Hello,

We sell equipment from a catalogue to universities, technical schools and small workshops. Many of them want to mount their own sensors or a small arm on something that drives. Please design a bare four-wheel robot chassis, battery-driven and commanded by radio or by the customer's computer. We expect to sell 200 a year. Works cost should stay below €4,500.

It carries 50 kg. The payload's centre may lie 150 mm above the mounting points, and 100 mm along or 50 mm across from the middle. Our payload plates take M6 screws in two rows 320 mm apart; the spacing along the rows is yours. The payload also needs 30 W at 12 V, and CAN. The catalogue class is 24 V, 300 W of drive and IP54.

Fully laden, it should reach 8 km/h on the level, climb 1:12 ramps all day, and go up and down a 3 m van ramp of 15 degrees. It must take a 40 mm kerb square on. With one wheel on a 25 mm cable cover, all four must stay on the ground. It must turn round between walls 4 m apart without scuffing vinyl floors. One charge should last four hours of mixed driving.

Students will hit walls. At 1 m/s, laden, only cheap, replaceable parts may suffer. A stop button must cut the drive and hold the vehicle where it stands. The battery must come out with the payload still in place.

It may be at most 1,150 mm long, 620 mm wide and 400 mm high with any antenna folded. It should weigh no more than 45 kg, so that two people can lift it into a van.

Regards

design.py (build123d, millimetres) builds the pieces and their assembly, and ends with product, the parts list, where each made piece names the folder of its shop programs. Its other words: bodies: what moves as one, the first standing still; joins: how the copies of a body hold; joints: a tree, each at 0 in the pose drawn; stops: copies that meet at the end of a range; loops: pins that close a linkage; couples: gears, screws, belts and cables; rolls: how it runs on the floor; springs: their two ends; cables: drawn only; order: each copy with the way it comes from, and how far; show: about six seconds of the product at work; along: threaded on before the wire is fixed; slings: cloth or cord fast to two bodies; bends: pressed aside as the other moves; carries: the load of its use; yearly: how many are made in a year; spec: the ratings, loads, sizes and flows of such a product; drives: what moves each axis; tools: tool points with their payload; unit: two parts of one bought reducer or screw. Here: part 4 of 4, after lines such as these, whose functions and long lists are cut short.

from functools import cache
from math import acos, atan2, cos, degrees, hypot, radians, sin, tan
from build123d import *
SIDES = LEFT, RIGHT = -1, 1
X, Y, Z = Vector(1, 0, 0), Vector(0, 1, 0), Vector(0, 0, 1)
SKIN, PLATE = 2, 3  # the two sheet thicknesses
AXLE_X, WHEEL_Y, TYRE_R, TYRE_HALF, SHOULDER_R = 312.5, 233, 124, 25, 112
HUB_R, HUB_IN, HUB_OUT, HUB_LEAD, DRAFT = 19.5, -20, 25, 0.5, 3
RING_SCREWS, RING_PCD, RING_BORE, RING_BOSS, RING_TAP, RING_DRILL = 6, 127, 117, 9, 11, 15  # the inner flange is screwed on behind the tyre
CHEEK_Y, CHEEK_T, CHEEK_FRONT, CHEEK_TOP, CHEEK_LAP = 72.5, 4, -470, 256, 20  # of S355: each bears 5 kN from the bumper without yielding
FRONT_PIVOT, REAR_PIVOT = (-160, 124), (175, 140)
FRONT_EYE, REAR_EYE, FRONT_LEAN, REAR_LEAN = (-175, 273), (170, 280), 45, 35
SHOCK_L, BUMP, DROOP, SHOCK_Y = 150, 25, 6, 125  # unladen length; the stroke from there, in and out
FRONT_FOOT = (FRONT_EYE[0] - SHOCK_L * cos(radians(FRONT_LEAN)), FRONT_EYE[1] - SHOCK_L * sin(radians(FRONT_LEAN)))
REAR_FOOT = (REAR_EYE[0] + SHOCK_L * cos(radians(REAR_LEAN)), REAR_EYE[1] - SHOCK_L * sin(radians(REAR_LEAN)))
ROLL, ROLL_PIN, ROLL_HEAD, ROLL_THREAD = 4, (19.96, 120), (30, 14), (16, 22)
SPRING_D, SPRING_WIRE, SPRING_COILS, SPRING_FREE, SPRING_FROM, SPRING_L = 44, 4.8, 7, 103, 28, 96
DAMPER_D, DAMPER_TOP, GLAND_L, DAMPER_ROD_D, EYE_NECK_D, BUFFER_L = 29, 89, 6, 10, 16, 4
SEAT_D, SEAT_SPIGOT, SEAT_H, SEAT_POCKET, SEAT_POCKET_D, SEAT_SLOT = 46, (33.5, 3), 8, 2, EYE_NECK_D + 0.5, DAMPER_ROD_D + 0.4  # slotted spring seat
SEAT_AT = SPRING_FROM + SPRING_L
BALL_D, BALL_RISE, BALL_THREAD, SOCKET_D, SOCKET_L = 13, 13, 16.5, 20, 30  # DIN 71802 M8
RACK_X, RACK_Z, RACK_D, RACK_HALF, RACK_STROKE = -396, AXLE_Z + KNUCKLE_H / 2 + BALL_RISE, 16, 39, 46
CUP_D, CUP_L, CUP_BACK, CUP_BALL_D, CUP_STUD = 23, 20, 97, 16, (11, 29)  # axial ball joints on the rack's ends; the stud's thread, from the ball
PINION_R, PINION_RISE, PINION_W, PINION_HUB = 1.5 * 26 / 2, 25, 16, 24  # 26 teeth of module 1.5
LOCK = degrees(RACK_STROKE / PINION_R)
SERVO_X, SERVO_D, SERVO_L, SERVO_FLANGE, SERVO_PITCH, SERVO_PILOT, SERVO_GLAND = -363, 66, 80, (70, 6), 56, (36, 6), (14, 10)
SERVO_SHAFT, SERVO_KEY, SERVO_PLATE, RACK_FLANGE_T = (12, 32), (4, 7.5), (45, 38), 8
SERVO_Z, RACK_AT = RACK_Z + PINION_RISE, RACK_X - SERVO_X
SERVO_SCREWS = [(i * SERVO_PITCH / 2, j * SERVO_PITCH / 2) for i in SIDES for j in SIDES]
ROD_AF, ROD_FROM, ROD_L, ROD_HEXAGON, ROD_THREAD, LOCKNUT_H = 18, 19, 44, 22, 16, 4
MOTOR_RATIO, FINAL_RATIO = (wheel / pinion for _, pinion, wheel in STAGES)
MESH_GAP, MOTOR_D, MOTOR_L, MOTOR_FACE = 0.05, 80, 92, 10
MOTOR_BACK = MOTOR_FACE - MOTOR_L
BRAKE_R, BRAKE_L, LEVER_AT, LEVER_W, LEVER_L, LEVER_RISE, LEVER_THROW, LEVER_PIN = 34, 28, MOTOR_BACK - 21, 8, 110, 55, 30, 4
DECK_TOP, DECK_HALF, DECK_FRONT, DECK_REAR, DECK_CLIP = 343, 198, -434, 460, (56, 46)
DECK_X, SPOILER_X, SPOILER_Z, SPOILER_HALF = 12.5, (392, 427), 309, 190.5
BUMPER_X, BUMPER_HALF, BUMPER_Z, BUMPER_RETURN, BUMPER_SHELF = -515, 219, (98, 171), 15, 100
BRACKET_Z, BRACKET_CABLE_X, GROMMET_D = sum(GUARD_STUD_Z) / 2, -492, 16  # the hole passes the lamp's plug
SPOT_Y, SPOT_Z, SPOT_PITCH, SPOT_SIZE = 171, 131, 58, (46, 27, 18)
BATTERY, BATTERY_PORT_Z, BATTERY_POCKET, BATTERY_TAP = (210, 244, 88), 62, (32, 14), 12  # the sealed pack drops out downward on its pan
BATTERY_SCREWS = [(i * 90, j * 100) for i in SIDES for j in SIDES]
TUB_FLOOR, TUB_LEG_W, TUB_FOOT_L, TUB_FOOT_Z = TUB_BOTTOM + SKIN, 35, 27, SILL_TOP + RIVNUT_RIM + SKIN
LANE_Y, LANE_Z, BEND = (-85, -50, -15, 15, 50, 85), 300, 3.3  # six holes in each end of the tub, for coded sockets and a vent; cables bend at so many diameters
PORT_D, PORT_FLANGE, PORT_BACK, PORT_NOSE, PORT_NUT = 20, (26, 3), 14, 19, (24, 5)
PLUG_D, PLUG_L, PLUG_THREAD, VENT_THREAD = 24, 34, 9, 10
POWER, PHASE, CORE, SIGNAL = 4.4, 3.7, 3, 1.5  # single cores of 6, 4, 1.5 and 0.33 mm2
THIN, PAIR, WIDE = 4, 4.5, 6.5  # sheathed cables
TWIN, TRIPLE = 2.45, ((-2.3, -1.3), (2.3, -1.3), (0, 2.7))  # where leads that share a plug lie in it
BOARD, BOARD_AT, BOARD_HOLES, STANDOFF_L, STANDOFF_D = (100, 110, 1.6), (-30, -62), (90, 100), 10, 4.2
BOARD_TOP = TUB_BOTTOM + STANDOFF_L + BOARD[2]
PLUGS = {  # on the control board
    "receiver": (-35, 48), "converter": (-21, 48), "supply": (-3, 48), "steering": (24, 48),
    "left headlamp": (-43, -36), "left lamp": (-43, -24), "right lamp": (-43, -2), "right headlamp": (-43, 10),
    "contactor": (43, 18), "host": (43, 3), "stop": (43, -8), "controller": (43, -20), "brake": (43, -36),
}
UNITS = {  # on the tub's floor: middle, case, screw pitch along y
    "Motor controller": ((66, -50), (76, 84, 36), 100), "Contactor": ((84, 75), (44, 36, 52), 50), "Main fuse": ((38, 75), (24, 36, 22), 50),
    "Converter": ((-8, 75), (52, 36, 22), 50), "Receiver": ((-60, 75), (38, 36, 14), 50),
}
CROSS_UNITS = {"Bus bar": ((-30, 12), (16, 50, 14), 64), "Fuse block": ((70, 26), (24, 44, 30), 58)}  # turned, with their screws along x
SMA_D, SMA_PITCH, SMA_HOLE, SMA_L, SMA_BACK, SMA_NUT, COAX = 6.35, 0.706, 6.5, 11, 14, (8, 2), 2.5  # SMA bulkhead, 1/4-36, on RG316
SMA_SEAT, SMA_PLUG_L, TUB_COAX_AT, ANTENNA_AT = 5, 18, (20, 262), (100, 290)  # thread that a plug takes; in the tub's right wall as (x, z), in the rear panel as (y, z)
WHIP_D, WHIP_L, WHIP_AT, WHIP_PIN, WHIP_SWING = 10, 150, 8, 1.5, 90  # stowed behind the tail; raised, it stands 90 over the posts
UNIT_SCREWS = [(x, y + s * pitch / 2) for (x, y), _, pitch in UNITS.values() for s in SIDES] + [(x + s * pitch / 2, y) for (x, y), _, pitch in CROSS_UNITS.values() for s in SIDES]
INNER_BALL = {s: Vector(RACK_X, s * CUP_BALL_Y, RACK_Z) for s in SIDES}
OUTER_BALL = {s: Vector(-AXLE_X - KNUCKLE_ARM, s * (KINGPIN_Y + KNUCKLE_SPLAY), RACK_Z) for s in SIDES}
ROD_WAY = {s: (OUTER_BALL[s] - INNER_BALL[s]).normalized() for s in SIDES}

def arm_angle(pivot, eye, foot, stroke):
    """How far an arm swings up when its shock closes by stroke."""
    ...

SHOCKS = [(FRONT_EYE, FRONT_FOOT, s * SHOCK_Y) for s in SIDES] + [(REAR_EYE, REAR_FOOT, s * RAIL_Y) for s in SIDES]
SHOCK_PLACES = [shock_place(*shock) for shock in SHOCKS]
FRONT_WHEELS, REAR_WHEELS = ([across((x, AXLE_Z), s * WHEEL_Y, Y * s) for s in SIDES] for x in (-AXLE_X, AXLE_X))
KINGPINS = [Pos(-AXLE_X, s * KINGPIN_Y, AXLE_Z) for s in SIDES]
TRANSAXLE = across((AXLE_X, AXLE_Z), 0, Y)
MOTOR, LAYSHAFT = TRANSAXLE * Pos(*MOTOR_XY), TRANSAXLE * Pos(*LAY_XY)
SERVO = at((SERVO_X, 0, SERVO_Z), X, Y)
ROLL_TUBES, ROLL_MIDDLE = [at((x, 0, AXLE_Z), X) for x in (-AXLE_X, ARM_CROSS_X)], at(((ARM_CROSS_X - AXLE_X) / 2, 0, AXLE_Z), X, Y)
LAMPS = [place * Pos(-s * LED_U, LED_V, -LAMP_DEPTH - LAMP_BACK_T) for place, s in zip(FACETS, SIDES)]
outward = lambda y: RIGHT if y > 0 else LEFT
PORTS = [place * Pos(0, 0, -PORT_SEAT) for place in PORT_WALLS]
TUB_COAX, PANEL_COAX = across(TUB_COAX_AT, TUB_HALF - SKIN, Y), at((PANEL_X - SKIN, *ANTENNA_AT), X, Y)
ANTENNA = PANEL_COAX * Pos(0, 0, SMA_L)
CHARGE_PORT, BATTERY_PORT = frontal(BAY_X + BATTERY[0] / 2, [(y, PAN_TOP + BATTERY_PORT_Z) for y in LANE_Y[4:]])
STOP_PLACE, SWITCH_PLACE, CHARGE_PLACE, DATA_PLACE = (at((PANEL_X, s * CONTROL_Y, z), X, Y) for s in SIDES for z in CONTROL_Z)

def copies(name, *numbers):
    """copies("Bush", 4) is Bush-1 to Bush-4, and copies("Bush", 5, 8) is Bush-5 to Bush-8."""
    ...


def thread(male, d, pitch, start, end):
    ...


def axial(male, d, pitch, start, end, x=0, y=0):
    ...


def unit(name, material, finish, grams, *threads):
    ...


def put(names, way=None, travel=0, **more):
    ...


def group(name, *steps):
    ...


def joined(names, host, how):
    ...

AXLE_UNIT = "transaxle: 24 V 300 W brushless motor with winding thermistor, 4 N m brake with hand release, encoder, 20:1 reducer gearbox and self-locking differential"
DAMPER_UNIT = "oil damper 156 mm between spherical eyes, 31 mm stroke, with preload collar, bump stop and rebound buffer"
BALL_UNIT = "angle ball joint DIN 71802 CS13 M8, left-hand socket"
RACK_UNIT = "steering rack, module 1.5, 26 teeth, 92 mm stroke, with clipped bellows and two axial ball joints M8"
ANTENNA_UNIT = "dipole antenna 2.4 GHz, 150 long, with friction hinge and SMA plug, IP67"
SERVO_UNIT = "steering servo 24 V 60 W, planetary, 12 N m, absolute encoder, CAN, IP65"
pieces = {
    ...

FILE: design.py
    "Coax socket": unit("SMA bulkhead socket, 50 ohm, IP67 with O-ring, on RG316 lead", "brass", "brass", 5, axial(True, SMA_D, SMA_PITCH, 0, SMA_L)),
    "Coax plug": unit("SMA cable plug, 50 ohm, IP67, on RG316 lead", "brass", "brass", 3, axial(False, SMA_D, SMA_PITCH, -SMA_SEAT, 0)),
    "Coax nut": unit("SMA panel nut 1/4-36", "brass", "brass", 0.4, axial(False, SMA_D, SMA_PITCH, 0, SMA_NUT[1])),
    "Socket washer": unit("sealing washer 20 x 26 x 1.2", "rubber EPDM", "black rubber", 0.3),
    "Socket nut": unit("lock nut M20x1.5", "PA6", "black plastic", 1.5, axial(False, PORT_D, 1.5, 0, PORT_NUT[1])),
    "Panel nut": unit("panel nut M16x1.5", "brass", "chrome", 4, axial(False, 16, 1.5, 0, 4)),
    "Grommet": unit("slit rubber grommet, bore 5, for a hole of 16 in 3 mm sheet", "rubber EPDM", "black rubber", 1.8),
    "Switch nut": unit("panel nut M22x1.5", "brass", "chrome", 9, axial(False, 22, 1.5, 0, 5)),
    "Bush": unit("flanged plain bush 12 x 14 x 12, self-lubricating bronze", "sintered bronze", "brass", 5),
    "Key": unit("parallel key DIN 6885 A 5 x 5 x 36", "steel C45", "steel", 5),
    "Outer ball stud": unit(BALL_UNIT, "hardened steel", "zinc steel", 18, axial(True, 8, 1.25, -BALL_RISE, -BALL_RISE - BALL_THREAD)),
    "Outer ball socket": unit(BALL_UNIT, "steel", "zinc steel", 35, thread(False, 8, 1.25, [SOCKET_L, 0, 0], [16, 0, 0])),
    "Outer rod nut": unit("thin nut M8, left-hand thread", "steel", "zinc steel", 3, axial(False, 8, 1.25, 0, LOCKNUT_H)),
    "Damper body": unit(DAMPER_UNIT, "aluminium", "#b3121a paint", 115), "Damper rod": unit(DAMPER_UNIT, "steel", "blackened steel", 105),
    "Bump stop": unit(DAMPER_UNIT, "rubber NR", "black rubber", 5), "Preload collar": unit(DAMPER_UNIT, "aluminium", "#b3121a paint", 16),
    "Rebound buffer": unit(DAMPER_UNIT, "rubber NBR", "black rubber", 1), "Eye ball": unit(DAMPER_UNIT, "hardened steel", "steel", 22),
    "Servo case": unit(SERVO_UNIT, "aluminium", "black paint", 680), "Servo output": unit(SERVO_UNIT, "steel", "steel", 220),
    "Rack housing": unit(RACK_UNIT, "aluminium", "black paint", 215, *(axial(False, 5, 0.8, -PLATE, -PLATE - RACK_FLANGE_T, x, y) for x, y in SERVO_SCREWS)),
    "Rack pinion": unit(RACK_UNIT, "steel", "steel", 165), "Rack bar": unit(RACK_UNIT, "steel", "zinc steel", 385),
    "Rack boot": unit(RACK_UNIT, "TPE", "black rubber", 6), **dict.fromkeys(("Inner boot clip", "Outer boot clip"), unit(RACK_UNIT, "stainless steel 304", "blackened steel", 1)),
    "Inner ball stud": unit(RACK_UNIT, "hardened steel", "zinc steel", 26, axial(True, 8, 1.25, *CUP_STUD)),
    "Gear case": unit(AXLE_UNIT, "aluminium", "#3a3a3d paint", 850), "Gear cover": unit(AXLE_UNIT, "aluminium", "#3a3a3d paint", 680),
    "Differential": unit(AXLE_UNIT, "steel", "steel", 900), "Dog clutch": unit(AXLE_UNIT, "steel", "steel", 85), "Layshaft": unit(AXLE_UNIT, "steel", "steel", 300),
    "Half shaft": unit(AXLE_UNIT, "steel", "steel", 520, axial(True, 12, 1.75, WHEEL_Y + HUB_OUT - 1, WHEEL_Y + HUB_OUT + 17)),
    "Axle bearing": unit(AXLE_UNIT, "bearing steel", "steel", 65), "Axle seal": unit(AXLE_UNIT, "rubber NBR", "black rubber", 7),
    "Cage bearing": unit(AXLE_UNIT, "bearing steel", "steel", 42), "Gear bearing": unit(AXLE_UNIT, "bearing steel", "steel", 12),
    "Motor housing": unit(AXLE_UNIT, "aluminium", "#3a3a3d paint", 330), "Motor stator": unit(AXLE_UNIT, "electrical steel", "copper", 950),
    "Motor rotor": unit(AXLE_UNIT, "steel", "steel", 580), "Motor brake": unit(AXLE_UNIT, "steel", "zinc steel", 450), "Motor encoder": unit(AXLE_UNIT, "PA6-GF30", "black plastic", 30),
    "Brake lever": unit(AXLE_UNIT, "PA6-GF30", "black plastic", 25),
    "Battery": unit("sealed LiFePO4 battery pack 24 V 30 Ah, IP67, with fuse, BMS protection and thermistor", "ABS", "black plastic", 5500,
                    *(axial(False, 6, 1, 0, BATTERY_TAP, x, y) for x, y in BATTERY_SCREWS),
                    *(thread(True, PORT_D, 1.5, [BATTERY[0] / 2 - BATTERY_POCKET[1], y, BATTERY_PORT_Z], [BATTERY[0] / 2, y, BATTERY_PORT_Z]) for y in LANE_Y[4:])),
    "Motor controller": unit("brushless motor controller 24 V 40 A with CAN, stop input, thermistor input, I2t limit, and winding braking on over-voltage", "aluminium", "aluminium", 330),
    "Contactor": unit("DC contactor 24 V coil 50 A", "PA6-GF30", "black plastic", 150), "Main fuse": unit("MIDI fuse 32 V 40 A in holder", "PA6-GF30", "#b3121a plastic", 35),
    "Converter": unit("DC-DC converter 24 V to 12 V 3 A, short-circuit proof", "aluminium", "aluminium", 75), "Receiver": unit("radio receiver 2.4 GHz 5 V, SBUS, with coaxial antenna socket", "ABS", "black plastic", 18),
    "Bus bar": unit("covered negative bus bar 24 V 100 A", "PA6-GF30", "black plastic", 45), "Fuse block": unit("two-way blade fuse block 32 V with cover, fuses 10 A and 2 A", "PA6-GF30", "black plastic", 40),
    "Antenna": unit(ANTENNA_UNIT, "brass", "blackened steel", 4, axial(False, SMA_D, SMA_PITCH, -SMA_SEAT, 0)), "Antenna whip": unit(ANTENNA_UNIT, "ABS", "black plastic", 12),
    "Headlamp": unit("LED lamp strip 24 V 3 W, IP67", "PC", "white plastic", 14), "Bumper lamp": unit("LED marker lamp 24 V 2 W, IP67, with M8 socket", "PC", "#e9e9ec plastic", 32),
    "Stop button": unit("emergency stop mushroom head 22 mm, latching, IP65", "PA6", "#c0281e plastic", 25, axial(True, 22, 1.5, 0, -14)),
    "Stop contact": unit("stop switch contact block 22 mm, normally closed, 24 V 6 A, potted, IP65", "PA6", "#7a1418 plastic", 30, axial(False, 22, 1.5, -SKIN, -16)),
    "Main switch": unit("battery isolator switch 24 V 50 A, IP65 with terminal cover", "PA6-GF30", "#38383b plastic", 95, axial(True, 22, 1.5, -SKIN, 9)),
    "Data socket": unit("panel socket M16, 4 pins, CAN and 12 V 3 A, with cap and potted lead", "brass", "chrome", 22, axial(True, 16, 1.5, -SKIN, 9)),
    "Charge socket": unit("charge socket M16, 2 pins, 28.4 V 5 A, with cap and potted lead", "brass", "chrome", 22, axial(True, 16, 1.5, -SKIN, 9)),
}

bodies = {"frame": ["Top rail-1"],
          "front arm": [*copies("Arm tube", 2), "Arm cross tube-1", *copies("Roll stop", 2), *copies("Short pivot tube", 2), *copies("Bush", 4), "Roll tube-2", *copies("Roll bush", 3, 4),
                        "Roll pin-1", "Roll shim-1", "Roll washer-1", "Roll nut-1", *copies("Buffer seat", 2), *copies("Roll buffer", 2), *copies("Buffer stud", 2), *copies("Buffer nut", 2)],
          "front axle": ["Axle beam-1", *copies("Fork ear", 4), *copies("Axle lug", 4), "Servo plate-1", "Roll tube-1", *copies("Roll bush", 2), *copies("Short sleeve", 2),
                         *copies("Thrust washer", 5, 8), *copies("Kingpin bolt", 2), *copies("Pivot nut", 5, 6), *copies("Eye ball", 5, 6), *copies("Eye bolt", 5, 6), *copies("Eye nut", 5, 6),
                         "Servo case-1", "Rack housing-1", *copies("Rack boot", 2), *copies("Inner boot clip", 2), *copies("Servo screw", 4)],
          "pinion": ["Servo output-1", "Rack pinion-1"], "rack": ["Rack bar-1", *copies("Outer boot clip", 2)],
          "rear axle": [*copies("Trailing plate", 4), *copies("Arm web", 2), *copies("Short pivot tube", 3, 4), *copies("Bush", 5, 8), *copies("Eye ball", 7, 8), *copies("Eye bolt", 7, 8),
                        *copies("Eye nut", 7, 8), "Gear case-1", "Gear cover-1", "Motor housing-1", "Motor stator-1", "Motor brake-1", "Motor encoder-1", *copies("Axle bearing", 2),
                        *copies("Axle seal", 2), *copies("Cage bearing", 2), *copies("Gear bearing", 4), *copies("Transaxle bolt", 4), *copies("Transaxle nut", 4)],
          "differential": ["Differential-1"], "layshaft": ["Layshaft-1"], "rotor": ["Motor rotor-1"], "brake lever": ["Brake lever-1"], "whip": ["Antenna whip-1"]}
REAR_TRAVEL, FRONT_TRAVEL = ([arm_angle(*arm, stroke) for stroke in (-DROOP, BUMP)] for arm in ((REAR_PIVOT, REAR_EYE, REAR_FOOT), (FRONT_PIVOT, FRONT_EYE, FRONT_FOOT)))
ROLL_LIFT = 2  # one raised wheel lifts the arm by so many degrees, or more, as it rolls the axle to its stop
spot = lambda xz, y: [xz[0], y, xz[1]]
hinge = lambda name, on, moves, point, axis, **more: {"name": name, "type": "hinge", "on": on, "moves": moves, "at": point, "axis": axis, **more}
joints = [hinge("front suspension", "frame", "front arm", spot(FRONT_PIVOT, 0), Y, range=FRONT_TRAVEL, holds_by="load"),
          hinge("front roll", "front arm", "front axle", ROLL_MIDDLE.position, X, range=[-ROLL, ROLL], holds_by="load", after={"front suspension": ROLL_LIFT}),
          hinge("steering", "front axle", "pinion", SERVO.position, X, range=[-LOCK, LOCK]),
          {"name": "rack", "type": "slide", "on": "front axle", "moves": "rack", "at": [RACK_X, 0, RACK_Z], "axis": Y},
          hinge("rear suspension", "frame", "rear axle", spot(REAR_PIVOT, 0), -Y, range=REAR_TRAVEL, holds_by="load"),
          hinge("differential", "rear axle", "differential", TRANSAXLE.position, -Y), hinge("layshaft", "rear axle", "layshaft", LAYSHAFT.position, -Y),
          hinge("rotor", "rear axle", "rotor", MOTOR.position, -Y),
          hinge("brake release", "rear axle", "brake lever", (MOTOR * Pos(0, 0, LEVER_AT)).position, Y, range=[0, LEVER_THROW], holds_by=["Brake lever-1", "Motor brake-1"]),
          hinge("antenna", "frame", "whip", (ANTENNA * Pos(0, 0, WHIP_AT)).position, -X, range=[0, WHIP_SWING], holds_by=["Antenna whip-1", "Antenna-1"])]
stops = [{"joint": joint["name"], "at": end, "between": joint["holds_by"]} for joint in joints[-2:] for end in joint["range"]]
loops, springs, joins = [], [], []


def two(name, k, base=0):
    return copies(name, base + 2 * k - 1, base + 2 * k)


for k, (s, side) in enumerate(zip(SIDES, ("left", "right")), 1):
    tyre = lambda n: [f"Tyre-{n}", f"Flange ring-{n}", *copies("Ring screw", RING_SCREWS * (n - 1) + 1, RING_SCREWS * n)]
    bodies |= {
        f"{side} knuckle": [f"Knuckle-{k}", *two("Bush", k, 8), f"Axle bolt-{k}", f"Hub spacer-{k}", f"Hub collar-{k}", *two("Inner ring", k), f"Outer ball stud-{k}"],
        f"{side} tie rod": [f"{part}-{k}" for part in ("Tie rod", "Inner ball stud", "Inner rod nut", "Outer ball socket", "Outer rod nut")],
        f"front {side} wheel": [f"Front rim-{k}", *tyre(k), *two("Outer ring", k)],
        f"rear {side} wheel": [f"Rear rim-{k}", *tyre(k + 2), f"Half shaft-{k}", f"Dog clutch-{k}", f"Key-{k}", f"Wheel washer-{k}", f"Wheel nut-{k}"]}
    joints += [hinge(f"{side} kingpin", "front axle", f"{side} knuckle", KINGPINS[k - 1].position, Z),
               hinge(f"front {side} wheel", f"{side} knuckle", f"front {side} wheel", FRONT_WHEELS[k - 1].position, -Y),
               hinge(f"rear {side} wheel", "rear axle", f"rear {side} wheel", REAR_WHEELS[k - 1].position, -Y),
               {"name": f"{side} tie rod", "type": "ball", "on": "rack", "moves": f"{side} tie rod", "at": INNER_BALL[s], "axis": ROD_WAY[s]}]
    loops.append({"between": [f"{side} tie rod", f"{side} knuckle"], "type": "ball", "at": OUTER_BALL[s], "axis": Z})
    stops += [{"joint": "front roll", "at": s * ROLL, "between": ["Axle beam-1", f"Roll stop-{k}"]}, {"joint": "steering", "at": s * LOCK, "between": ["Rack bar-1", "Rack housing-1"]}]
    joins += [*joined([f"Sill-{k}", f"Top rail-{k}"], f"Upright-{2 * k - 1}", "weld"), *joined([f"Sill-{k}", f"Top rail-{k}"], f"Upright-{2 * k}", "weld"),
              *joined([*copies("Cross tube", 3), "Tail tube-1", *two("Shock lug", k, 4)], f"Top rail-{k}", "weld"), *joined(copies("Mounting tube", 2), f"Sill-{k}", "weld"),
              *joined(["Cross tube-1", "Mounting tube-1", "Belly plate-1", "Bridge-1", f"Cheek rib-{k}"], f"Cheek-{k}", "weld"), *joined(two("Shock lug", k), "Cross tube-2", "weld"),
              [f"Pivot lug-{k}", "Mounting tube-1", "weld"], [f"Pivot bracket-{k}", f"Upright-{2 * k}", "weld"],
              *joined([f"Arm tube-{k}", f"Roll stop-{k}"], "Arm cross tube-1", "weld"), [f"Short pivot tube-{k}", f"Arm tube-{k}", "weld"], [f"Buffer seat-{k}", f"Roll stop-{k}", "weld"],
              *joined([*two("Fork ear", k), *two("Axle lug", k)], "Axle beam-1", "weld"),
              *joined(two("Trailing plate", k), f"Short pivot tube-{k + 2}", "weld"), *joined(two("Trailing plate", k), f"Arm web-{k}", "weld"),
              [f"Tub end-{k}", "Tub-1", "weld"],  # MIG on the frame and arms, TIG on the tub
              *joined(copies("Rivet nut", 5 * k - 4, 5 * k), f"Top rail-{k}", "press"), *joined(two("Rivet nut", k, 10) + two("Rivet nut", k, 14), f"Mounting tube-{k}", "press"),
              *joined(copies("Rivet nut", 16 + 3 * k, 18 + 3 * k), f"Sill-{k}", "press"), [f"Rivet nut-{24 + k}", "Tail tube-1", "press"],
              *joined(two("Bush", k), f"Short pivot tube-{k}", "press"), *joined(two("Bush", k, 4), f"Short pivot tube-{k + 2}", "press"), *joined(two("Bush", k, 8), f"Knuckle-{k}", "press"),
              *joined(two("Roll bush", k), f"Roll tube-{k}", "press"), *joined([f"Inner boot clip-{k}", f"Outer boot clip-{k}"], f"Rack boot-{k}", "crimp"),
              *joined(two("Outer ring", k), f"Front rim-{k}", "press"), [f"Tyre-{k}", f"Front rim-{k}", "press"], [f"Tyre-{k + 2}", f"Rear rim-{k}", "press"],
              *joined(two("Clinch nut M6", k), f"Cheek-{k}", "press"), [f"Leg stud-{k}", f"{side.title()} side panel-1", "press"]]

for k, (end, side, travel) in enumerate(((end, side, travel) for end, travel in (("front", FRONT_TRAVEL), ("rear", REAR_TRAVEL)) for side in ("left", "right")), 1):
    name, (eye, foot, y), place = f"{end} {side}", SHOCKS[k - 1], SHOCK_PLACES[k - 1]
    bodies |= {f"{name} damper rod": [f"Damper rod-{k}", f"Bump stop-{k}", f"Rebound buffer-{k}", f"Spring seat-{k}"], f"{name} damper": [f"Damper body-{k}", f"Preload collar-{k}"]}
    joints += [{"name": f"{name} eye", "type": "ball", "on": "frame", "moves": f"{name} damper rod", "at": spot(eye, y), "axis": Plane(place).z_dir},
               {"name": f"{name} stroke", "type": "slide", "on": f"{name} damper rod", "moves": f"{name} damper", "at": (place * Pos(0, 0, DAMPER_TOP)).position, "axis": Plane(place).z_dir}]
    loops.append({"between": [f"{name} damper", f"{end} axle"], "type": "ball", "at": spot(foot, y), "axis": Y})
    springs.append({"copy": f"Spring-{k}", "from": [f"{name} damper", (place * Pos(0, 0, SPRING_FROM)).position], "to": [f"{name} damper rod", (place * Pos(0, 0, SEAT_AT)).position]})
    if side == "left":
        stops += [{"joint": f"{end} suspension", "at": angle, "between": [f"Damper body-{k}", f"{part}-{k}"]} for angle, part in zip(travel, ("Rebound buffer", "Bump stop"))]

joins += [*joined(["Servo plate-1", "Roll tube-1"], "Axle beam-1", "weld"), ["Roll tube-2", "Arm cross tube-1", "weld"], ["Gasket-1", "Hatch-1", "glue"],
          *joined(copies("Cable clip", 2), "Cross tube-1", "snap"), *joined(copies("Cable clip", 3, 6), "Cross tube-3", "snap"),
          *joined(copies("Clinch nut M5", 6), "Nose-1", "press"), *joined(copies("Clinch nut M5", 7, 24) + copies("Blind nut", 2), "Hatch-1", "press"),
          *joined(copies("Unit stud", len(UNIT_SCREWS)) + copies("Standoff", 4), "Tub-1", "press"), *joined(copies("Clinch nut M4", 4) + copies("Clinch nut M6", 5, 6), "Bumper-1", "press"), *joined(copies("Guard stud", 4), "Guard-1", "press")]


def sides(steps):
    """The same steps for the left (k = 1) and for the right (k = 2); out points away from the middle."""
    return [step for k, s in enumerate(SIDES, 1) for step in steps(k, Y * s)]


def bushed(boss, sleeve, axis, washers=0):
    """Two bushes and the sleeve of a boss, and the pair of thrust washers of that number."""
    return [*(put(bush, axis * way, 15) for bush, way in zip(two("Bush", boss), (1, -1))), put(sleeve, axis, 50),
            *(put(washer, axis * way, 5) for washer, way in zip(two("Thrust washer", washers), (1, -1)) if washers)]


def shock(k, out):
    way, slot, wound_back = Plane(SHOCK_PLACES[k - 1]).z_dir, Plane(SHOCK_PLACES[k - 1]).x_dir, SPRING_FREE - SPRING_L + SEAT_POCKET + SEAT_SPIGOT[1] + 1
    damper = [*(f"{part}-{k}" for part in ("Damper body", "Damper rod", "Bump stop", "Rebound buffer", "Preload collar", "Eye ball")), f"Eye ball-{k + 4}"]
    return [group(f"shock {k}", put(damper), put(f"Spring-{k}", way, SHOCK_L),
                  put(f"Spring seat-{k}", path=[-way * (SEAT_POCKET + 0.5), -slot * SEAT_D], aside={f"{part}-{k}": -way * wound_back for part in ("Preload collar", "Spring", "Bump stop")})),
            put(f"@shock {k}", path=[Y.cross(way) * -30, -X * 20, out * 120] if k < 3 else [Y.cross(way) * 21, X * 45, out * 90]),
            put([f"Eye bolt-{k}", f"Eye bolt-{k + 4}"], out, 50), put([f"Eye nut-{k}", f"Eye nut-{k + 4}"], -out, 15)]


def tyred(n, rim, out):
    """The tyre slides over the open end of the drum, and the ring closes the rim behind it."""
    return [put(rim), put(f"Tyre-{n}", -out, 60), put(f"Flange ring-{n}", -out, 10), put(copies("Ring screw", RING_SCREWS * (n - 1) + 1, RING_SCREWS * n), -out, 14)]


def tub_end(way, signal, power, ports):
    sockets = copies("Signal socket", *signal) + (copies("Power socket", power) if power else [])
    return [put(copies("Socket washer", *ports), path=[-way * 15, Z * 50]), put(sockets, path=[-way * 30, Z * 50]), put(copies("Socket nut", *ports), way, 20)]


AXLE_PARTS = [name for name, piece in pieces.items() if piece.get("bought") == AXLE_UNIT]
AXLE_COUNTS = {"Half shaft": 2, "Dog clutch": 2, "Axle bearing": 2, "Axle seal": 2, "Cage bearing": 2, "Gear bearing": 4}

# Forks are welded with a gauge sleeve bolted between their lugs. Round each M8 hole both faces are masked from the powder and waxed, so that the bolt clamps steel on steel.
# Masked and waxed too are all faces that the posts and the pan's screws clamp: deck, side flanges and pan lie bare on each other, on the rivet nuts and under the washers.
# Every screw without a lock nut is set with thread locker; those of the battery's pan have locking patches, and are renewed at every fifth change of the pack.
# Ball studs are screwed into the knuckles by their hexagons, turning in their sockets.
# M8 bolts take 12 N m, axle bolts 20, wheel nuts and the roll nut 40, the pan's screws 6. Posts take 4 N m, and a payload's screw 3, with a spanner on its post.
order = [
    group("frame", put("Mounting tube-1"), put("Sill-1", -Y, 20), put("Mounting tube-2", Z, 30), put("Sill-2", Y, 20), put(copies("Upright", 4), Z, 20), put("Top rail-1", Z, 20),
          put([*copies("Cross tube", 3), "Tail tube-1"], Z, 30), put("Top rail-2", Z, 30), put(copies("Cheek", 2), -X, 30), put("Belly plate-1", -Z, 10), put("Bridge-1", Z, 10),
          *sides(lambda k, out: [put(f"Cheek rib-{k}", out, 10)]), put(copies("Pivot lug", 2), -X, 30), put(copies("Pivot bracket", 2), X, 20), put(copies("Shock lug", 8), -Z, 20),
          put(copies("Rivet nut", 14), Z, 16), put(copies("Rivet nut", 15, 26), -Z, 16), *sides(lambda k, out: [put(two("Clinch nut M6", k), path=[-out * 20, -X * 30])])),
    put("@frame"), put(copies("Cable clip", 6), -Z, 10),

    group("axle beam", put("Axle beam-1"), put("Roll tube-1", X, 60), put("Servo plate-1", -X, 25), put(copies("Axle lug", 4), X, 15),
          *sides(lambda k, out: [put(f"Fork ear-{2 * k - 1}", -Z, 10), put(f"Fork ear-{2 * k}", Z, 10)]), put("Roll bush-1", X, 20), put("Roll bush-2", -X, 20)),
    group("front axle", put("Arm cross tube-1"), put("Roll tube-2", -X, 60), put(copies("Arm tube", 2), X, 10),
          *sides(lambda k, out: [put(f"Roll stop-{k}", out, 10), put(f"Buffer seat-{k}", -out, 10), put(f"Short pivot tube-{k}", out, 45), *bushed(k, f"Long sleeve-{k}", -Y, k == 1),
                                 put([f"Roll buffer-{k}", f"Buffer stud-{k}"], -Z, 20), put(f"Buffer nut-{k}", Z, 15)]),
          put("Roll bush-3", X, 20), put("Roll bush-4", -X, 20), put("Roll shim-1", -X, 5), put("@axle beam", -X, 40), put("Roll pin-1", -X, 150), put("Roll washer-1", X, 25), put("Roll nut-1", X, 25)),
    put("@front axle", -Z, 125),
    *sides(lambda k, out: [
        put(f"Pivot bolt-{k}", out, 70), put(f"Pivot nut-{k}", -out, 17),
        group(f"rear arm {k}", put(f"Short pivot tube-{k + 2}"), put(f"Trailing plate-{2 * k - 1}", -Y, 12), put(f"Arm web-{k}", Y, 10), put(f"Trailing plate-{2 * k}", Y, 12),
              *bushed(k + 2, f"Long sleeve-{k + 2}", -Y, 2 * (k == 1))),
        put(f"@rear arm {k}", X, 40), put(f"Pivot bolt-{k + 2}", out, 70), put(f"Pivot nut-{k + 2}", -out, 18)]),
    put([copy for name in AXLE_PARTS for copy in copies(name, AXLE_COUNTS.get(name, 1))], -Z, 140),
    put(["Rack housing-1", "Rack pinion-1", "Rack bar-1", *(copy for part in ("Inner ball stud", "Rack boot", "Inner boot clip", "Outer boot clip") for copy in copies(part, 2))],
        path=[-X * 7.5 - Z * 10, -Y * 230]),
    put(["Servo case-1", "Servo output-1"], path=[X * (SERVO_SHAFT[1] + 2), Z * 200]), put(copies("Servo screw", 4), path=[X * 105, Z * 200]),
    *sides(lambda k, out: [
        put(two("Transaxle bolt", k), out, 50), put(two("Transaxle nut", k), -out, 16), *shock(k, out), *shock(k + 2, out),
        group(f"tie rod {k}", put(f"Tie rod-{k}"), put(f"Outer rod nut-{k}", ROD_WAY[SIDES[k - 1]], 18), put([f"Outer ball socket-{k}", f"Outer ball stud-{k}"], ROD_WAY[SIDES[k - 1]], 14)),
        group(f"knuckle {k}", put(f"Knuckle-{k}"), *bushed(k + 4, f"Short sleeve-{k}", Z, k + 2), put(f"@tie rod {k}", Z, 20)),
        put(f"Inner rod nut-{k}", ROD_WAY[SIDES[k - 1]], 22), put(f"@knuckle {k}", ROD_WAY[SIDES[k - 1]], 40), put(f"Kingpin bolt-{k}", Z, 68), put(f"Pivot nut-{k + 4}", -Z, 16)]),
    group("tub", put("Tub-1"), put("Tub end-1", -X, 20), put("Tub end-2", X, 20), put(copies("Unit stud", len(UNIT_SCREWS)) + copies("Standoff", 4), -Z, 14),
          put([*(f"{name}-1" for name in UNITS | CROSS_UNITS), "Control board-1"], Z, 135), put(copies("Unit nut", len(UNIT_SCREWS)) + copies("Board screw", 4), Z, 130),
          put("Socket washer-12", -X, 10), put("Vent-1", -X, 15), put("Socket nut-12", path=[X * 15, Z * 50]),
          *tub_end(-X, (1, 5), 0, (1, 5)), *tub_end(X, (6, 8), 3, (6, 11)), put("Coax socket-1", path=[-Y * 25, Z * 90]), put("Coax nut-1", Y, 12)),
    put("@tub", Z, 220), put(copies("Tub screw", 4), Z, 20), put(copies("Signal plug", 5), -X, 12), put(copies("Signal plug", 6, 8) + copies("Power plug", 3), X, 12),
    put("Coax plug-1", Y, 12),
    group("rear panel", put("Rear panel-1"), put("Stop button-1", X, 25), put(["Stop contact-1", "Main switch-1", "Data socket-1", "Charge socket-1", "Coax socket-2"], -X, 30),
          put(["Switch nut-1", *copies("Panel nut", 2), "Coax nut-2"], X, 25)),
    put("@rear panel", X, 60), put(copies("Panel screw", 2), -Z, 20),
    *sides(lambda k, out: [group(f"headlamp {k}", put(f"{('Left', 'Right')[k - 1]} lamp housing-1"), put(f"Headlamp-{k}", -Plane(LAMPS[k - 1]).z_dir, 20),
                                 put(two("Headlamp screw", k), -Plane(LAMPS[k - 1]).z_dir, 20))]),
    group("nose", put("Nose-1"), put(copies("Clinch nut M5", 5, 6), Z, 5),
          *sides(lambda k, out: [put(two("Clinch nut M5", k), -out, 5), put(f"@headlamp {k}", out, 130), put(two("Headlamp screw", k, 4), path=[-out * 20, X * 100])])),
    put("@nose", -X, 130),
    *sides(lambda k, out: [
        put(two("Nose screw", k), out, 18),
        group(f"side {k}", put(f"{('Left', 'Right')[k - 1]} side panel-1"), put(f"Leg stud-{k}", out, 15)),
        put(f"@side {k}", out, 90), put(copies("Panel screw", 3 * k, 3 * k + 2), -Z, 20), put(f"Leg nut-{k}", path=[-out * 30, -X * 20, -Z * 120])]),
    put("Chin-1", -Z, 70), put(copies("Chin screw", 2), -Z, 12),
    *sides(lambda k, out: [put(f"Bumper bracket-{k}", out, 40), put(two("Bumper bolt", k), out, 20), put(f"Grommet-{k}", out, 10)]),
    group("bumper", put("Guard-1"), put(copies("Guard stud", 4), -X, 45), put("Guard core-1", X, 60), put(copies("Guard spacer", 4), X, 40), put("Bumper-1", X, 40),
          put(copies("Clinch nut M4", 4), X, 5), put(copies("Clinch nut M6", 5, 6), Z, 5), put(copies("Bumper lamp", 2), -X, 10), put(copies("Lamp screw", 4), -X, 14)),
    put("@bumper", -X, 90), put(copies("Bumper nut", 4), path=[X * 40, -Z * 80]),
    *sides(lambda k, out: [put(f"Shelf screw-{k}", path=[-Z * 16, -out * 25, -Z * 70])]),
    *sides(lambda k, out: [
        group(f"front wheel {k}", *tyred(k, f"Front rim-{k}", out), put([f"Inner ring-{2 * k - 1}", f"Outer ring-{2 * k - 1}"], -out, 15), put(f"Hub spacer-{k}", out, 45),
              put([f"Inner ring-{2 * k}", f"Outer ring-{2 * k}"], out, 15), put(f"Axle bolt-{k}", out, 70), put(f"Hub collar-{k}", -out, 25)),
        put(f"@front wheel {k}", out, 60), put(f"Key-{k}", X, 8),
        group(f"rear wheel {k}", *tyred(k + 2, f"Rear rim-{k}", out)),
        put(f"@rear wheel {k}", out, 75), put(f"Wheel washer-{k}", out, 22), put(f"Wheel nut-{k}", out, 20)]),
    group("deck", put("Hatch-1"), put(copies("Clinch nut M5", 7, 24) + copies("Blind nut", 2), -Z, 5), put("Gasket-1", -Z, 12), put("Deck-1", Z, 40), put(copies("Deck screw", 20), Z, 12)),
    put("@deck", Z, 45), put(copies("Post washer", 10), Z, 5), put(copies("Post", 10), Z, 20), put(["Antenna-1", "Antenna whip-1"], X, 20),
    group("battery", put("Battery-1"), put("Battery pan-1", -Z, 30), put(copies("Battery screw", 4), -Z, 14)),
    put("@battery", -Z, 95), put(copies("Pan washer", 4), -Z, 10), put(copies("Pan screw", 4), -Z, 20), put(["Signal plug-9", "Power plug-4"], path=[X * 40.5, -Z * 100]),
]


def lead(d, colour, *corners, swinging=0, body="rear axle"):
    """A cable along straight legs with rounded corners. So many corners at its end swing with an axle."""
    points, on = [Vector(p) for p in corners], ["frame"] * (len(corners) - swinging) + [body] * swinging
    ways = [(b - a).normalized() for a, b in zip(points, points[1:])]
    through = [[on[0], points[0], ways[0]]]
    for body, corner, a, b in zip(on[1:], points[1:], ways, ways[1:]):
        back = BEND * d * tan(radians(a.get_angle(b) / 2))
        through += [[body, corner - a * back, a], [body, corner + b * back, b]]
    return {"d": d, "finish": f"{colour} rubber", "through": [*through, [on[-1], points[-1], ways[-1]]]}


def rising(point, z):
    return [Vector(point), Vector(Vector(point).X, Vector(point).Y, z)]


def plug(name, z, aside=0):
    return rising((BOARD_AT[0] + PLUGS[name][0] + aside, BOARD_AT[1] + PLUGS[name][1], BOARD_TOP), z)


def terminal(name, dx, dy, z):
    (x, y), (_, _, high), _ = (UNITS | CROSS_UNITS)[name]
    return rising((x + dx, y + dy, TUB_FLOOR + high), z)


def side_terminal(name, dx, s, z, out):
    """On the side of a unit that looks along y, with the corner that lies so far before it."""
    (x, y), (_, wide, _), _ = UNITS[name]
    return [Vector(x + dx, y + s * (wide / 2 + far), z) for far in (out, 0)]


def bus(dx, z):
    return terminal("Bus bar", dx, 0, z)[::-1]


def lane(k, *xs, dy=0, dz=0):
    """Points in line with socket k of either end of the tub."""
    return [Vector(x, LANE_Y[k] + dy, LANE_Z + dz) for x in xs]


def from_above(place, depth, top, dy=0):
    """Down the back of the rear panel, into the top of a control."""
    return rising(place.position + Vector(-depth, dy, top), LANE_Z)[::-1]


def from_beside(place, depth, half):
    """Down the back of the rear panel, past the upper control and into the outer side of the lower one."""
    out = outward(place.position.Y)
    return [*from_above(place, depth, 0, out * (half + 20)), place.position + Vector(-depth, out * half, 0)]


def from_pack(port, x, dy=0):
    return [Vector(far, port.position.Y + dy, port.position.Z) for far in (port.position.X + PLUG_L - PLUG_THREAD, x)]


def to_axle(k, y, top, dy=0, dz=0):
    """From the tub, down past the arms' pivot line and over to the motor, in an S that takes up the travel."""
    drop, x = REAR_PIVOT[0] + 23 + 2 * dz, MOTOR.position.X + 2 * dz
    return [*lane(k, REAR_OUT, drop, dy=dy, dz=dz), Vector(drop, y, 214 + dz), *rising((x, y, MOTOR.position.Z + top), 214 + dz)[::-1]]


def to_headlamp(k, place):
    back = Plane(place).from_local_coords
    return [*lane(k, FRONT_OUT, -330), back((0, 0, -35)), back((0, 0, -PLATE))]


def to_bumper_lamp(k, s):
    drop = CHEEK_FRONT + 14
    return [*lane(k, FRONT_OUT, drop), Vector(drop, LANE_Y[k], BRACKET_Z), *(Vector(BRACKET_CABLE_X, y, BRACKET_Z) for y in (LANE_Y[k], s * 120)),
            Vector(BRACKET_CABLE_X, s * SPOT_Y, SPOT_Z), Vector(BUMPER_X + 7, s * SPOT_Y, SPOT_Z)]


(FRONT_IN, REAR_IN), (FRONT_OUT, REAR_OUT) = ([(PORTS[k] * Pos(0, 0, z)).position.X for k in (0, -1)] for z in (-PORT_BACK, PORT_NOSE + PLUG_L - PLUG_THREAD))
CONTROLLER_FRONT, SERVO_TAIL = UNITS["Motor controller"][0][0] - UNITS["Motor controller"][1][0] / 2, SERVO_X + SERVO_L + SERVO_GLAND[1]
TAP_SIDE = CROSS_UNITS["Fuse block"][0][1] + CROSS_UNITS["Fuse block"][1][0] / 2
in_line = lambda place, *zs: [(place * Pos(0, 0, z)).position for z in zs]

# Supply rails and what hangs on them:
#   battery, 24 V 30 Ah: plug, 40 A fuse, main switch, 6 mm2. The charge socket goes to the pack's own protected port; charging ends at 28.4 V, which leaves room for braking.
#   drive, 24 V 40 A, behind the contactor: motor controller (three phases of 4 mm2, 40 A peak), which reads Hall sensors, encoder and the winding's thermistor.
#   taps: 6 mm2 runs from each stud of the contactor into the fuse block, so no thinner wire hangs on the 40 A fuse alone.
#     From the input stud, 10 A feed the board by 1.5 mm2; from the output stud, 2 A guard the precharge wire.
#     The board charges the controller's capacitors from the steering rail through 33 ohms, and closes the contactor only when it reads 90% there; a rail that stays up shows a welded contact.
#   steering, 24 V, behind a 7.5 A blade fuse and a relay on the board: servo (5 A peak) with its own driver and encoder
#   payload, 24 V, behind a 5 A blade fuse: converter, whose 12 V 3 A go straight to the data socket
#   lamps, 24 V, behind a self-resetting fuse of 0.75 A: two low-side switches
#   logic, 24 V, behind a 2 A blade fuse (0.9 A drawn): 5 V receiver and gate driver, 3.3 V processor and tilt sensor, and the stop loop; servo, motor controller and data socket have CAN from the board
#   stop loop: the button's normally closed contact feeds the coils of contactor, steering relay and brake, each with a low-side switch on the board; the brake has two in series.
#     Pressing it cuts both drives and drops the brake, whatever the motor still feeds into the drive rail.
# The antenna's feed is 50 ohm coaxial all the way, through an SMA bulkhead in the tub and another in the rear panel.
# Every lead outside the tub ends in a plug that is coded for its own socket; of the board's plugs only the four lamps' are alike.
cables = [
    # Inside the tub
    lead(POWER, "red", *terminal("Main fuse", 0, 10 + TWIN, LANE_Z), *lane(5, REAR_IN, dy=TWIN)),
    lead(POWER, "black", *bus(12, 280)[::-1], *lane(5, 70, REAR_IN, dy=-TWIN)),
    lead(POWER, "red", *terminal("Main fuse", 0, -9, 268), *lane(3, 55, REAR_IN, dy=-TWIN)),
    lead(POWER, "red", *side_terminal("Contactor", -6, LEFT, 250, 42 - TWIN)[::-1], *lane(3, 78, REAR_IN, dy=TWIN)),
    lead(POWER, "red", side_terminal("Contactor", 12, LEFT, 229, 0)[0], side_terminal("Motor controller", 30, RIGHT, 229, 0)[0]),
    lead(POWER, "red", side_terminal("Contactor", -12, LEFT, 250, 0)[0], *terminal("Fuse block", 2, 6, 250)[::-1]),  # from the input stud
    lead(POWER, "red", start := side_terminal("Contactor", 4, LEFT, 229, 0)[0], (start.X, TAP_SIDE, start.Z)),  # from the output stud
    lead(POWER, "black", *bus(20, 234)[::-1], *side_terminal("Motor controller", -26, RIGHT, 234, 20)),
    *(lead(PHASE, "black", *terminal("Motor controller", 14 - 2 * dz, dy, LANE_Z + dz), *lane(1, REAR_IN, dy=dy, dz=dz)) for dy, dz in TRIPLE),  # phases
    lead(POWER, "black", *terminal("Motor controller", 14, TWIN - 35, LANE_Z), *lane(0, REAR_IN, dy=TWIN)),  # encoder, Hall sensors and thermistor, in one sheath
    lead(POWER, "black", *plug("brake", LANE_Z), *lane(0, 60, REAR_IN, dy=-TWIN)),  # two cores in a sheath
    lead(THIN, "black", *plug("host", 262), (30, 30, 316), *lane(4, 75, REAR_IN, dy=-TWIN)),
    lead(THIN, "black", *terminal("Converter", 14, 0, LANE_Z), *lane(4, 60, REAR_IN, dy=TWIN)),
    lead(PAIR, "black", *plug("stop", 285), *lane(2, 60, REAR_IN)),
    lead(THIN, "black", *plug("controller", 232), (CONTROLLER_FRONT, BOARD_AT[1] + PLUGS["controller"][1], 232)),
    lead(CORE, "red", *plug("supply", 254, 2), *terminal("Fuse block", -14, 6, 254)[::-1]),
    lead(CORE, "black", *plug("supply", 240, -2), *bus(-5, 240)),
    lead(CORE, "black", *plug("contactor", 268, -2), *terminal("Contactor", -14, -6, 268)[::-1]),  # coil, two cores in a sheath
    lead(SIGNAL, "red", *plug("contactor", 246, 2), *terminal("Fuse block", -6, -6, 246)[::-1]),  # precharge
    lead(THIN, "black", *plug("converter", 272), *terminal("Converter", -20, 0, 272)[::-1]),
    lead(CORE, "black", *plug("receiver", 240), *terminal("Receiver", -5, -8, 240)[::-1]),
    lead(COAX, "black", *terminal("Receiver", 12, 12, 245), *in_line(TUB_COAX, -30, -SMA_BACK)),
    lead(WIDE, "black", *plug("steering", LANE_Z), *lane(2, FRONT_IN)),
    lead(PAIR, "black", *plug("left headlamp", 245), *lane(0, -50, FRONT_IN)),
    lead(PAIR, "black", *plug("left lamp", 245), *lane(1, -50, FRONT_IN)),
    lead(PAIR, "black", *plug("right lamp", 240), (-45, -30, 282), (-42, 20, 282), *lane(4, -42, FRONT_IN)),
    lead(PAIR, "black", *plug("right headlamp", 235), (-60, -20, 280), (-58, 60, 280), *lane(5, -55, FRONT_IN)),
    # Behind the tub
    *(lead(POWER, colour, *from_pack(BATTERY_PORT, REAR_OUT + 16, s * TWIN), *lane(5, REAR_OUT + 16, REAR_OUT, dy=s * TWIN)) for s, colour in zip(SIDES, ("black", "red"))),
    *(lead(POWER, "red", *lane(3, REAR_OUT, 375 + 5 * s, dy=s * TWIN), *from_above(SWITCH_PLACE, 22, 20, 8 * s)) for s in SIDES),
    *(lead(PHASE, "black", *to_axle(1, MOTOR_BACK + 22 + 3 * dy, MOTOR_D / 2 + 9, dy, dz), swinging=3) for dy, dz in TRIPLE),
    lead(POWER, "black", *to_axle(0, MOTOR_BACK - 9, BRAKE_R, TWIN), swinging=3),  # brake
    lead(POWER, "black", *to_axle(0, MOTOR_BACK - 36, 21, -TWIN), swinging=3),  # encoder, Hall sensors and thermistor
    lead(PAIR, "black", *from_pack(CHARGE_PORT, 182), (182, LANE_Y[4], 240), *lane(5, 194, 380), *from_beside(CHARGE_PLACE, 17, 6.5)),
    lead(WIDE, "black", *lane(4, REAR_OUT, 380), *from_above(DATA_PLACE, 17, 6.5)),
    lead(PAIR, "black", *lane(2, REAR_OUT, 340), *from_beside(STOP_PLACE, 28, 19)),
    lead(COAX, "black", *in_line(TUB_COAX, SMA_L + SMA_PLUG_L - SMA_SEAT, 36), (60, 169, 262), (100, 141, 262), (126, 141, 270), (150, 112, 295), *lane(5, 196, 370, dy=3.6),
         *in_line(PANEL_COAX, -40, -SMA_BACK)),
    # Before the tub
    lead(WIDE, "black", *lane(2, FRONT_OUT, -165), (-165, LANE_Y[2], 230), (-150, 0, SERVO_Z), (SERVO_TAIL, 0, SERVO_Z), swinging=1, body="front axle"),
    lead(PAIR, "black", *to_headlamp(0, LAMPS[0])), lead(PAIR, "black", *to_headlamp(5, LAMPS[1])),
    lead(PAIR, "black", *to_bumper_lamp(1, LEFT)), lead(PAIR, "black", *to_bumper_lamp(4, RIGHT)),
]


def scene(seconds, axle, steering=0, front=0, roll=0, rear=0):
    return {"move": {"differential": axle, "steering": steering, "front suspension": front, "front roll": roll, "rear suspension": rear, "antenna": WHIP_SWING}, "seconds": seconds, "steady": True}


product = {
    "name": "Four-wheel UGV chassis",
    "yearly": 200,
    "pieces": pieces, "bodies": bodies, "joins": joins, "joints": joints, "loops": loops, "stops": stops, "springs": springs, "cables": cables, "order": order,
    "bends": [[f"Roll buffer-{k}", "Axle beam-1"] for k in (1, 2)] + [[f"Bump stop-{k}", f"Damper body-{k}"] for k in (1, 2, 3, 4)],
    "slings": [[boot, "front axle", "rack"] for boot in copies("Rack boot", 2)],  # each bellows is fast to housing and bar, and folds between them
    "couples": [*({"follows": f"rear {side} wheel", "drive": "differential", "ratio": 1, "between": [f"Dog clutch-{k}", "Differential-1"], "unit": True} for k, side in enumerate(("left", "right"), 1)),
                {"follows": "layshaft", "drive": "differential", "ratio": -FINAL_RATIO, "between": ["Layshaft-1", "Differential-1"], "unit": True},
                {"follows": "rotor", "drive": "layshaft", "ratio": -MOTOR_RATIO, "between": ["Motor rotor-1", "Layshaft-1"], "unit": True},
                {"follows": "rack", "drive": "steering", "ratio": radians(PINION_R), "between": ["Rack bar-1", "Rack pinion-1"], "unit": True}],
    # 300 W at 3100 rpm is 0.92 N m, at 0.06 N m/A; through 20:1 at 90% the axle gets 16.6 N m, and 43 at the controller's 40 A. On the level the motor runs up to 3870 rpm, which is 9 km/h.
    # Laden to 100 kg it climbs 1:10 without end. The rated 15 degrees ask 35 N m and a start there 39; a step of 50 needs a run-up of 0.7 m/s.
    # The controller's I2t limit allows 33 A for a minute and 40 A for half of one; at that limit, or at 120 C in the winding, the board stops the vehicle on its brake.
    # The brake holds 80 N m, on the rear wheels only. By its tilt sensor the board slows to 6 km/h from 3 degrees downhill and to 3 km/h from 6, and refuses more than 8 nose first;
    # The payload's centre lies at most 150 above the posts, and within 100 along and 50 across of the deck's middle.
    # The servo's 12 N m are 615 N on the rack and 60 N m on the kingpins.
    "drives": [{"joint": "steering", "by": ["Servo case-1", "Servo output-1"], "rated": 12, "peak": 25, "speed": 180},
               {"joint": "differential", "by": ["Motor stator-1", "Motor rotor-1"], "rated": 16.6, "peak": 43, "speed": 1160, "brake": True}],
    "rolls": {"along": -X, "wheels": [[f"{end} {side} wheel", f"Tyre-{2 * i + j}"] for i, end in enumerate(("front", "rear")) for j, side in enumerate(("left", "right"), 1)],
              "driven_by": "rear left wheel"},
    "tools": [{"on": "Deck-1", "at": [DECK_X, 0, DECK_TOP], "payload_kg": 50}],
    "carries": [{"on": copies("Post", 10), "newtons": 490}],
    "show": [scene(0.5, 0), scene(0.9, 220), scene(0.8, 300, steering=LOCK), scene(1.5, 430, steering=-LOCK), scene(0.8, 500),
             scene(0.5, 540, front=6.3, roll=-ROLL), scene(0.6, 590, front=6.3, roll=ROLL), scene(0.5, 630, rear=9), scene(0.4, 660)],
    "spec": {"size": [1000, 540, 350], "grams": 45000, "volts": 24, "watts": 300, "ip": 54, "mates": [["Post-1", "M6"]]},
}
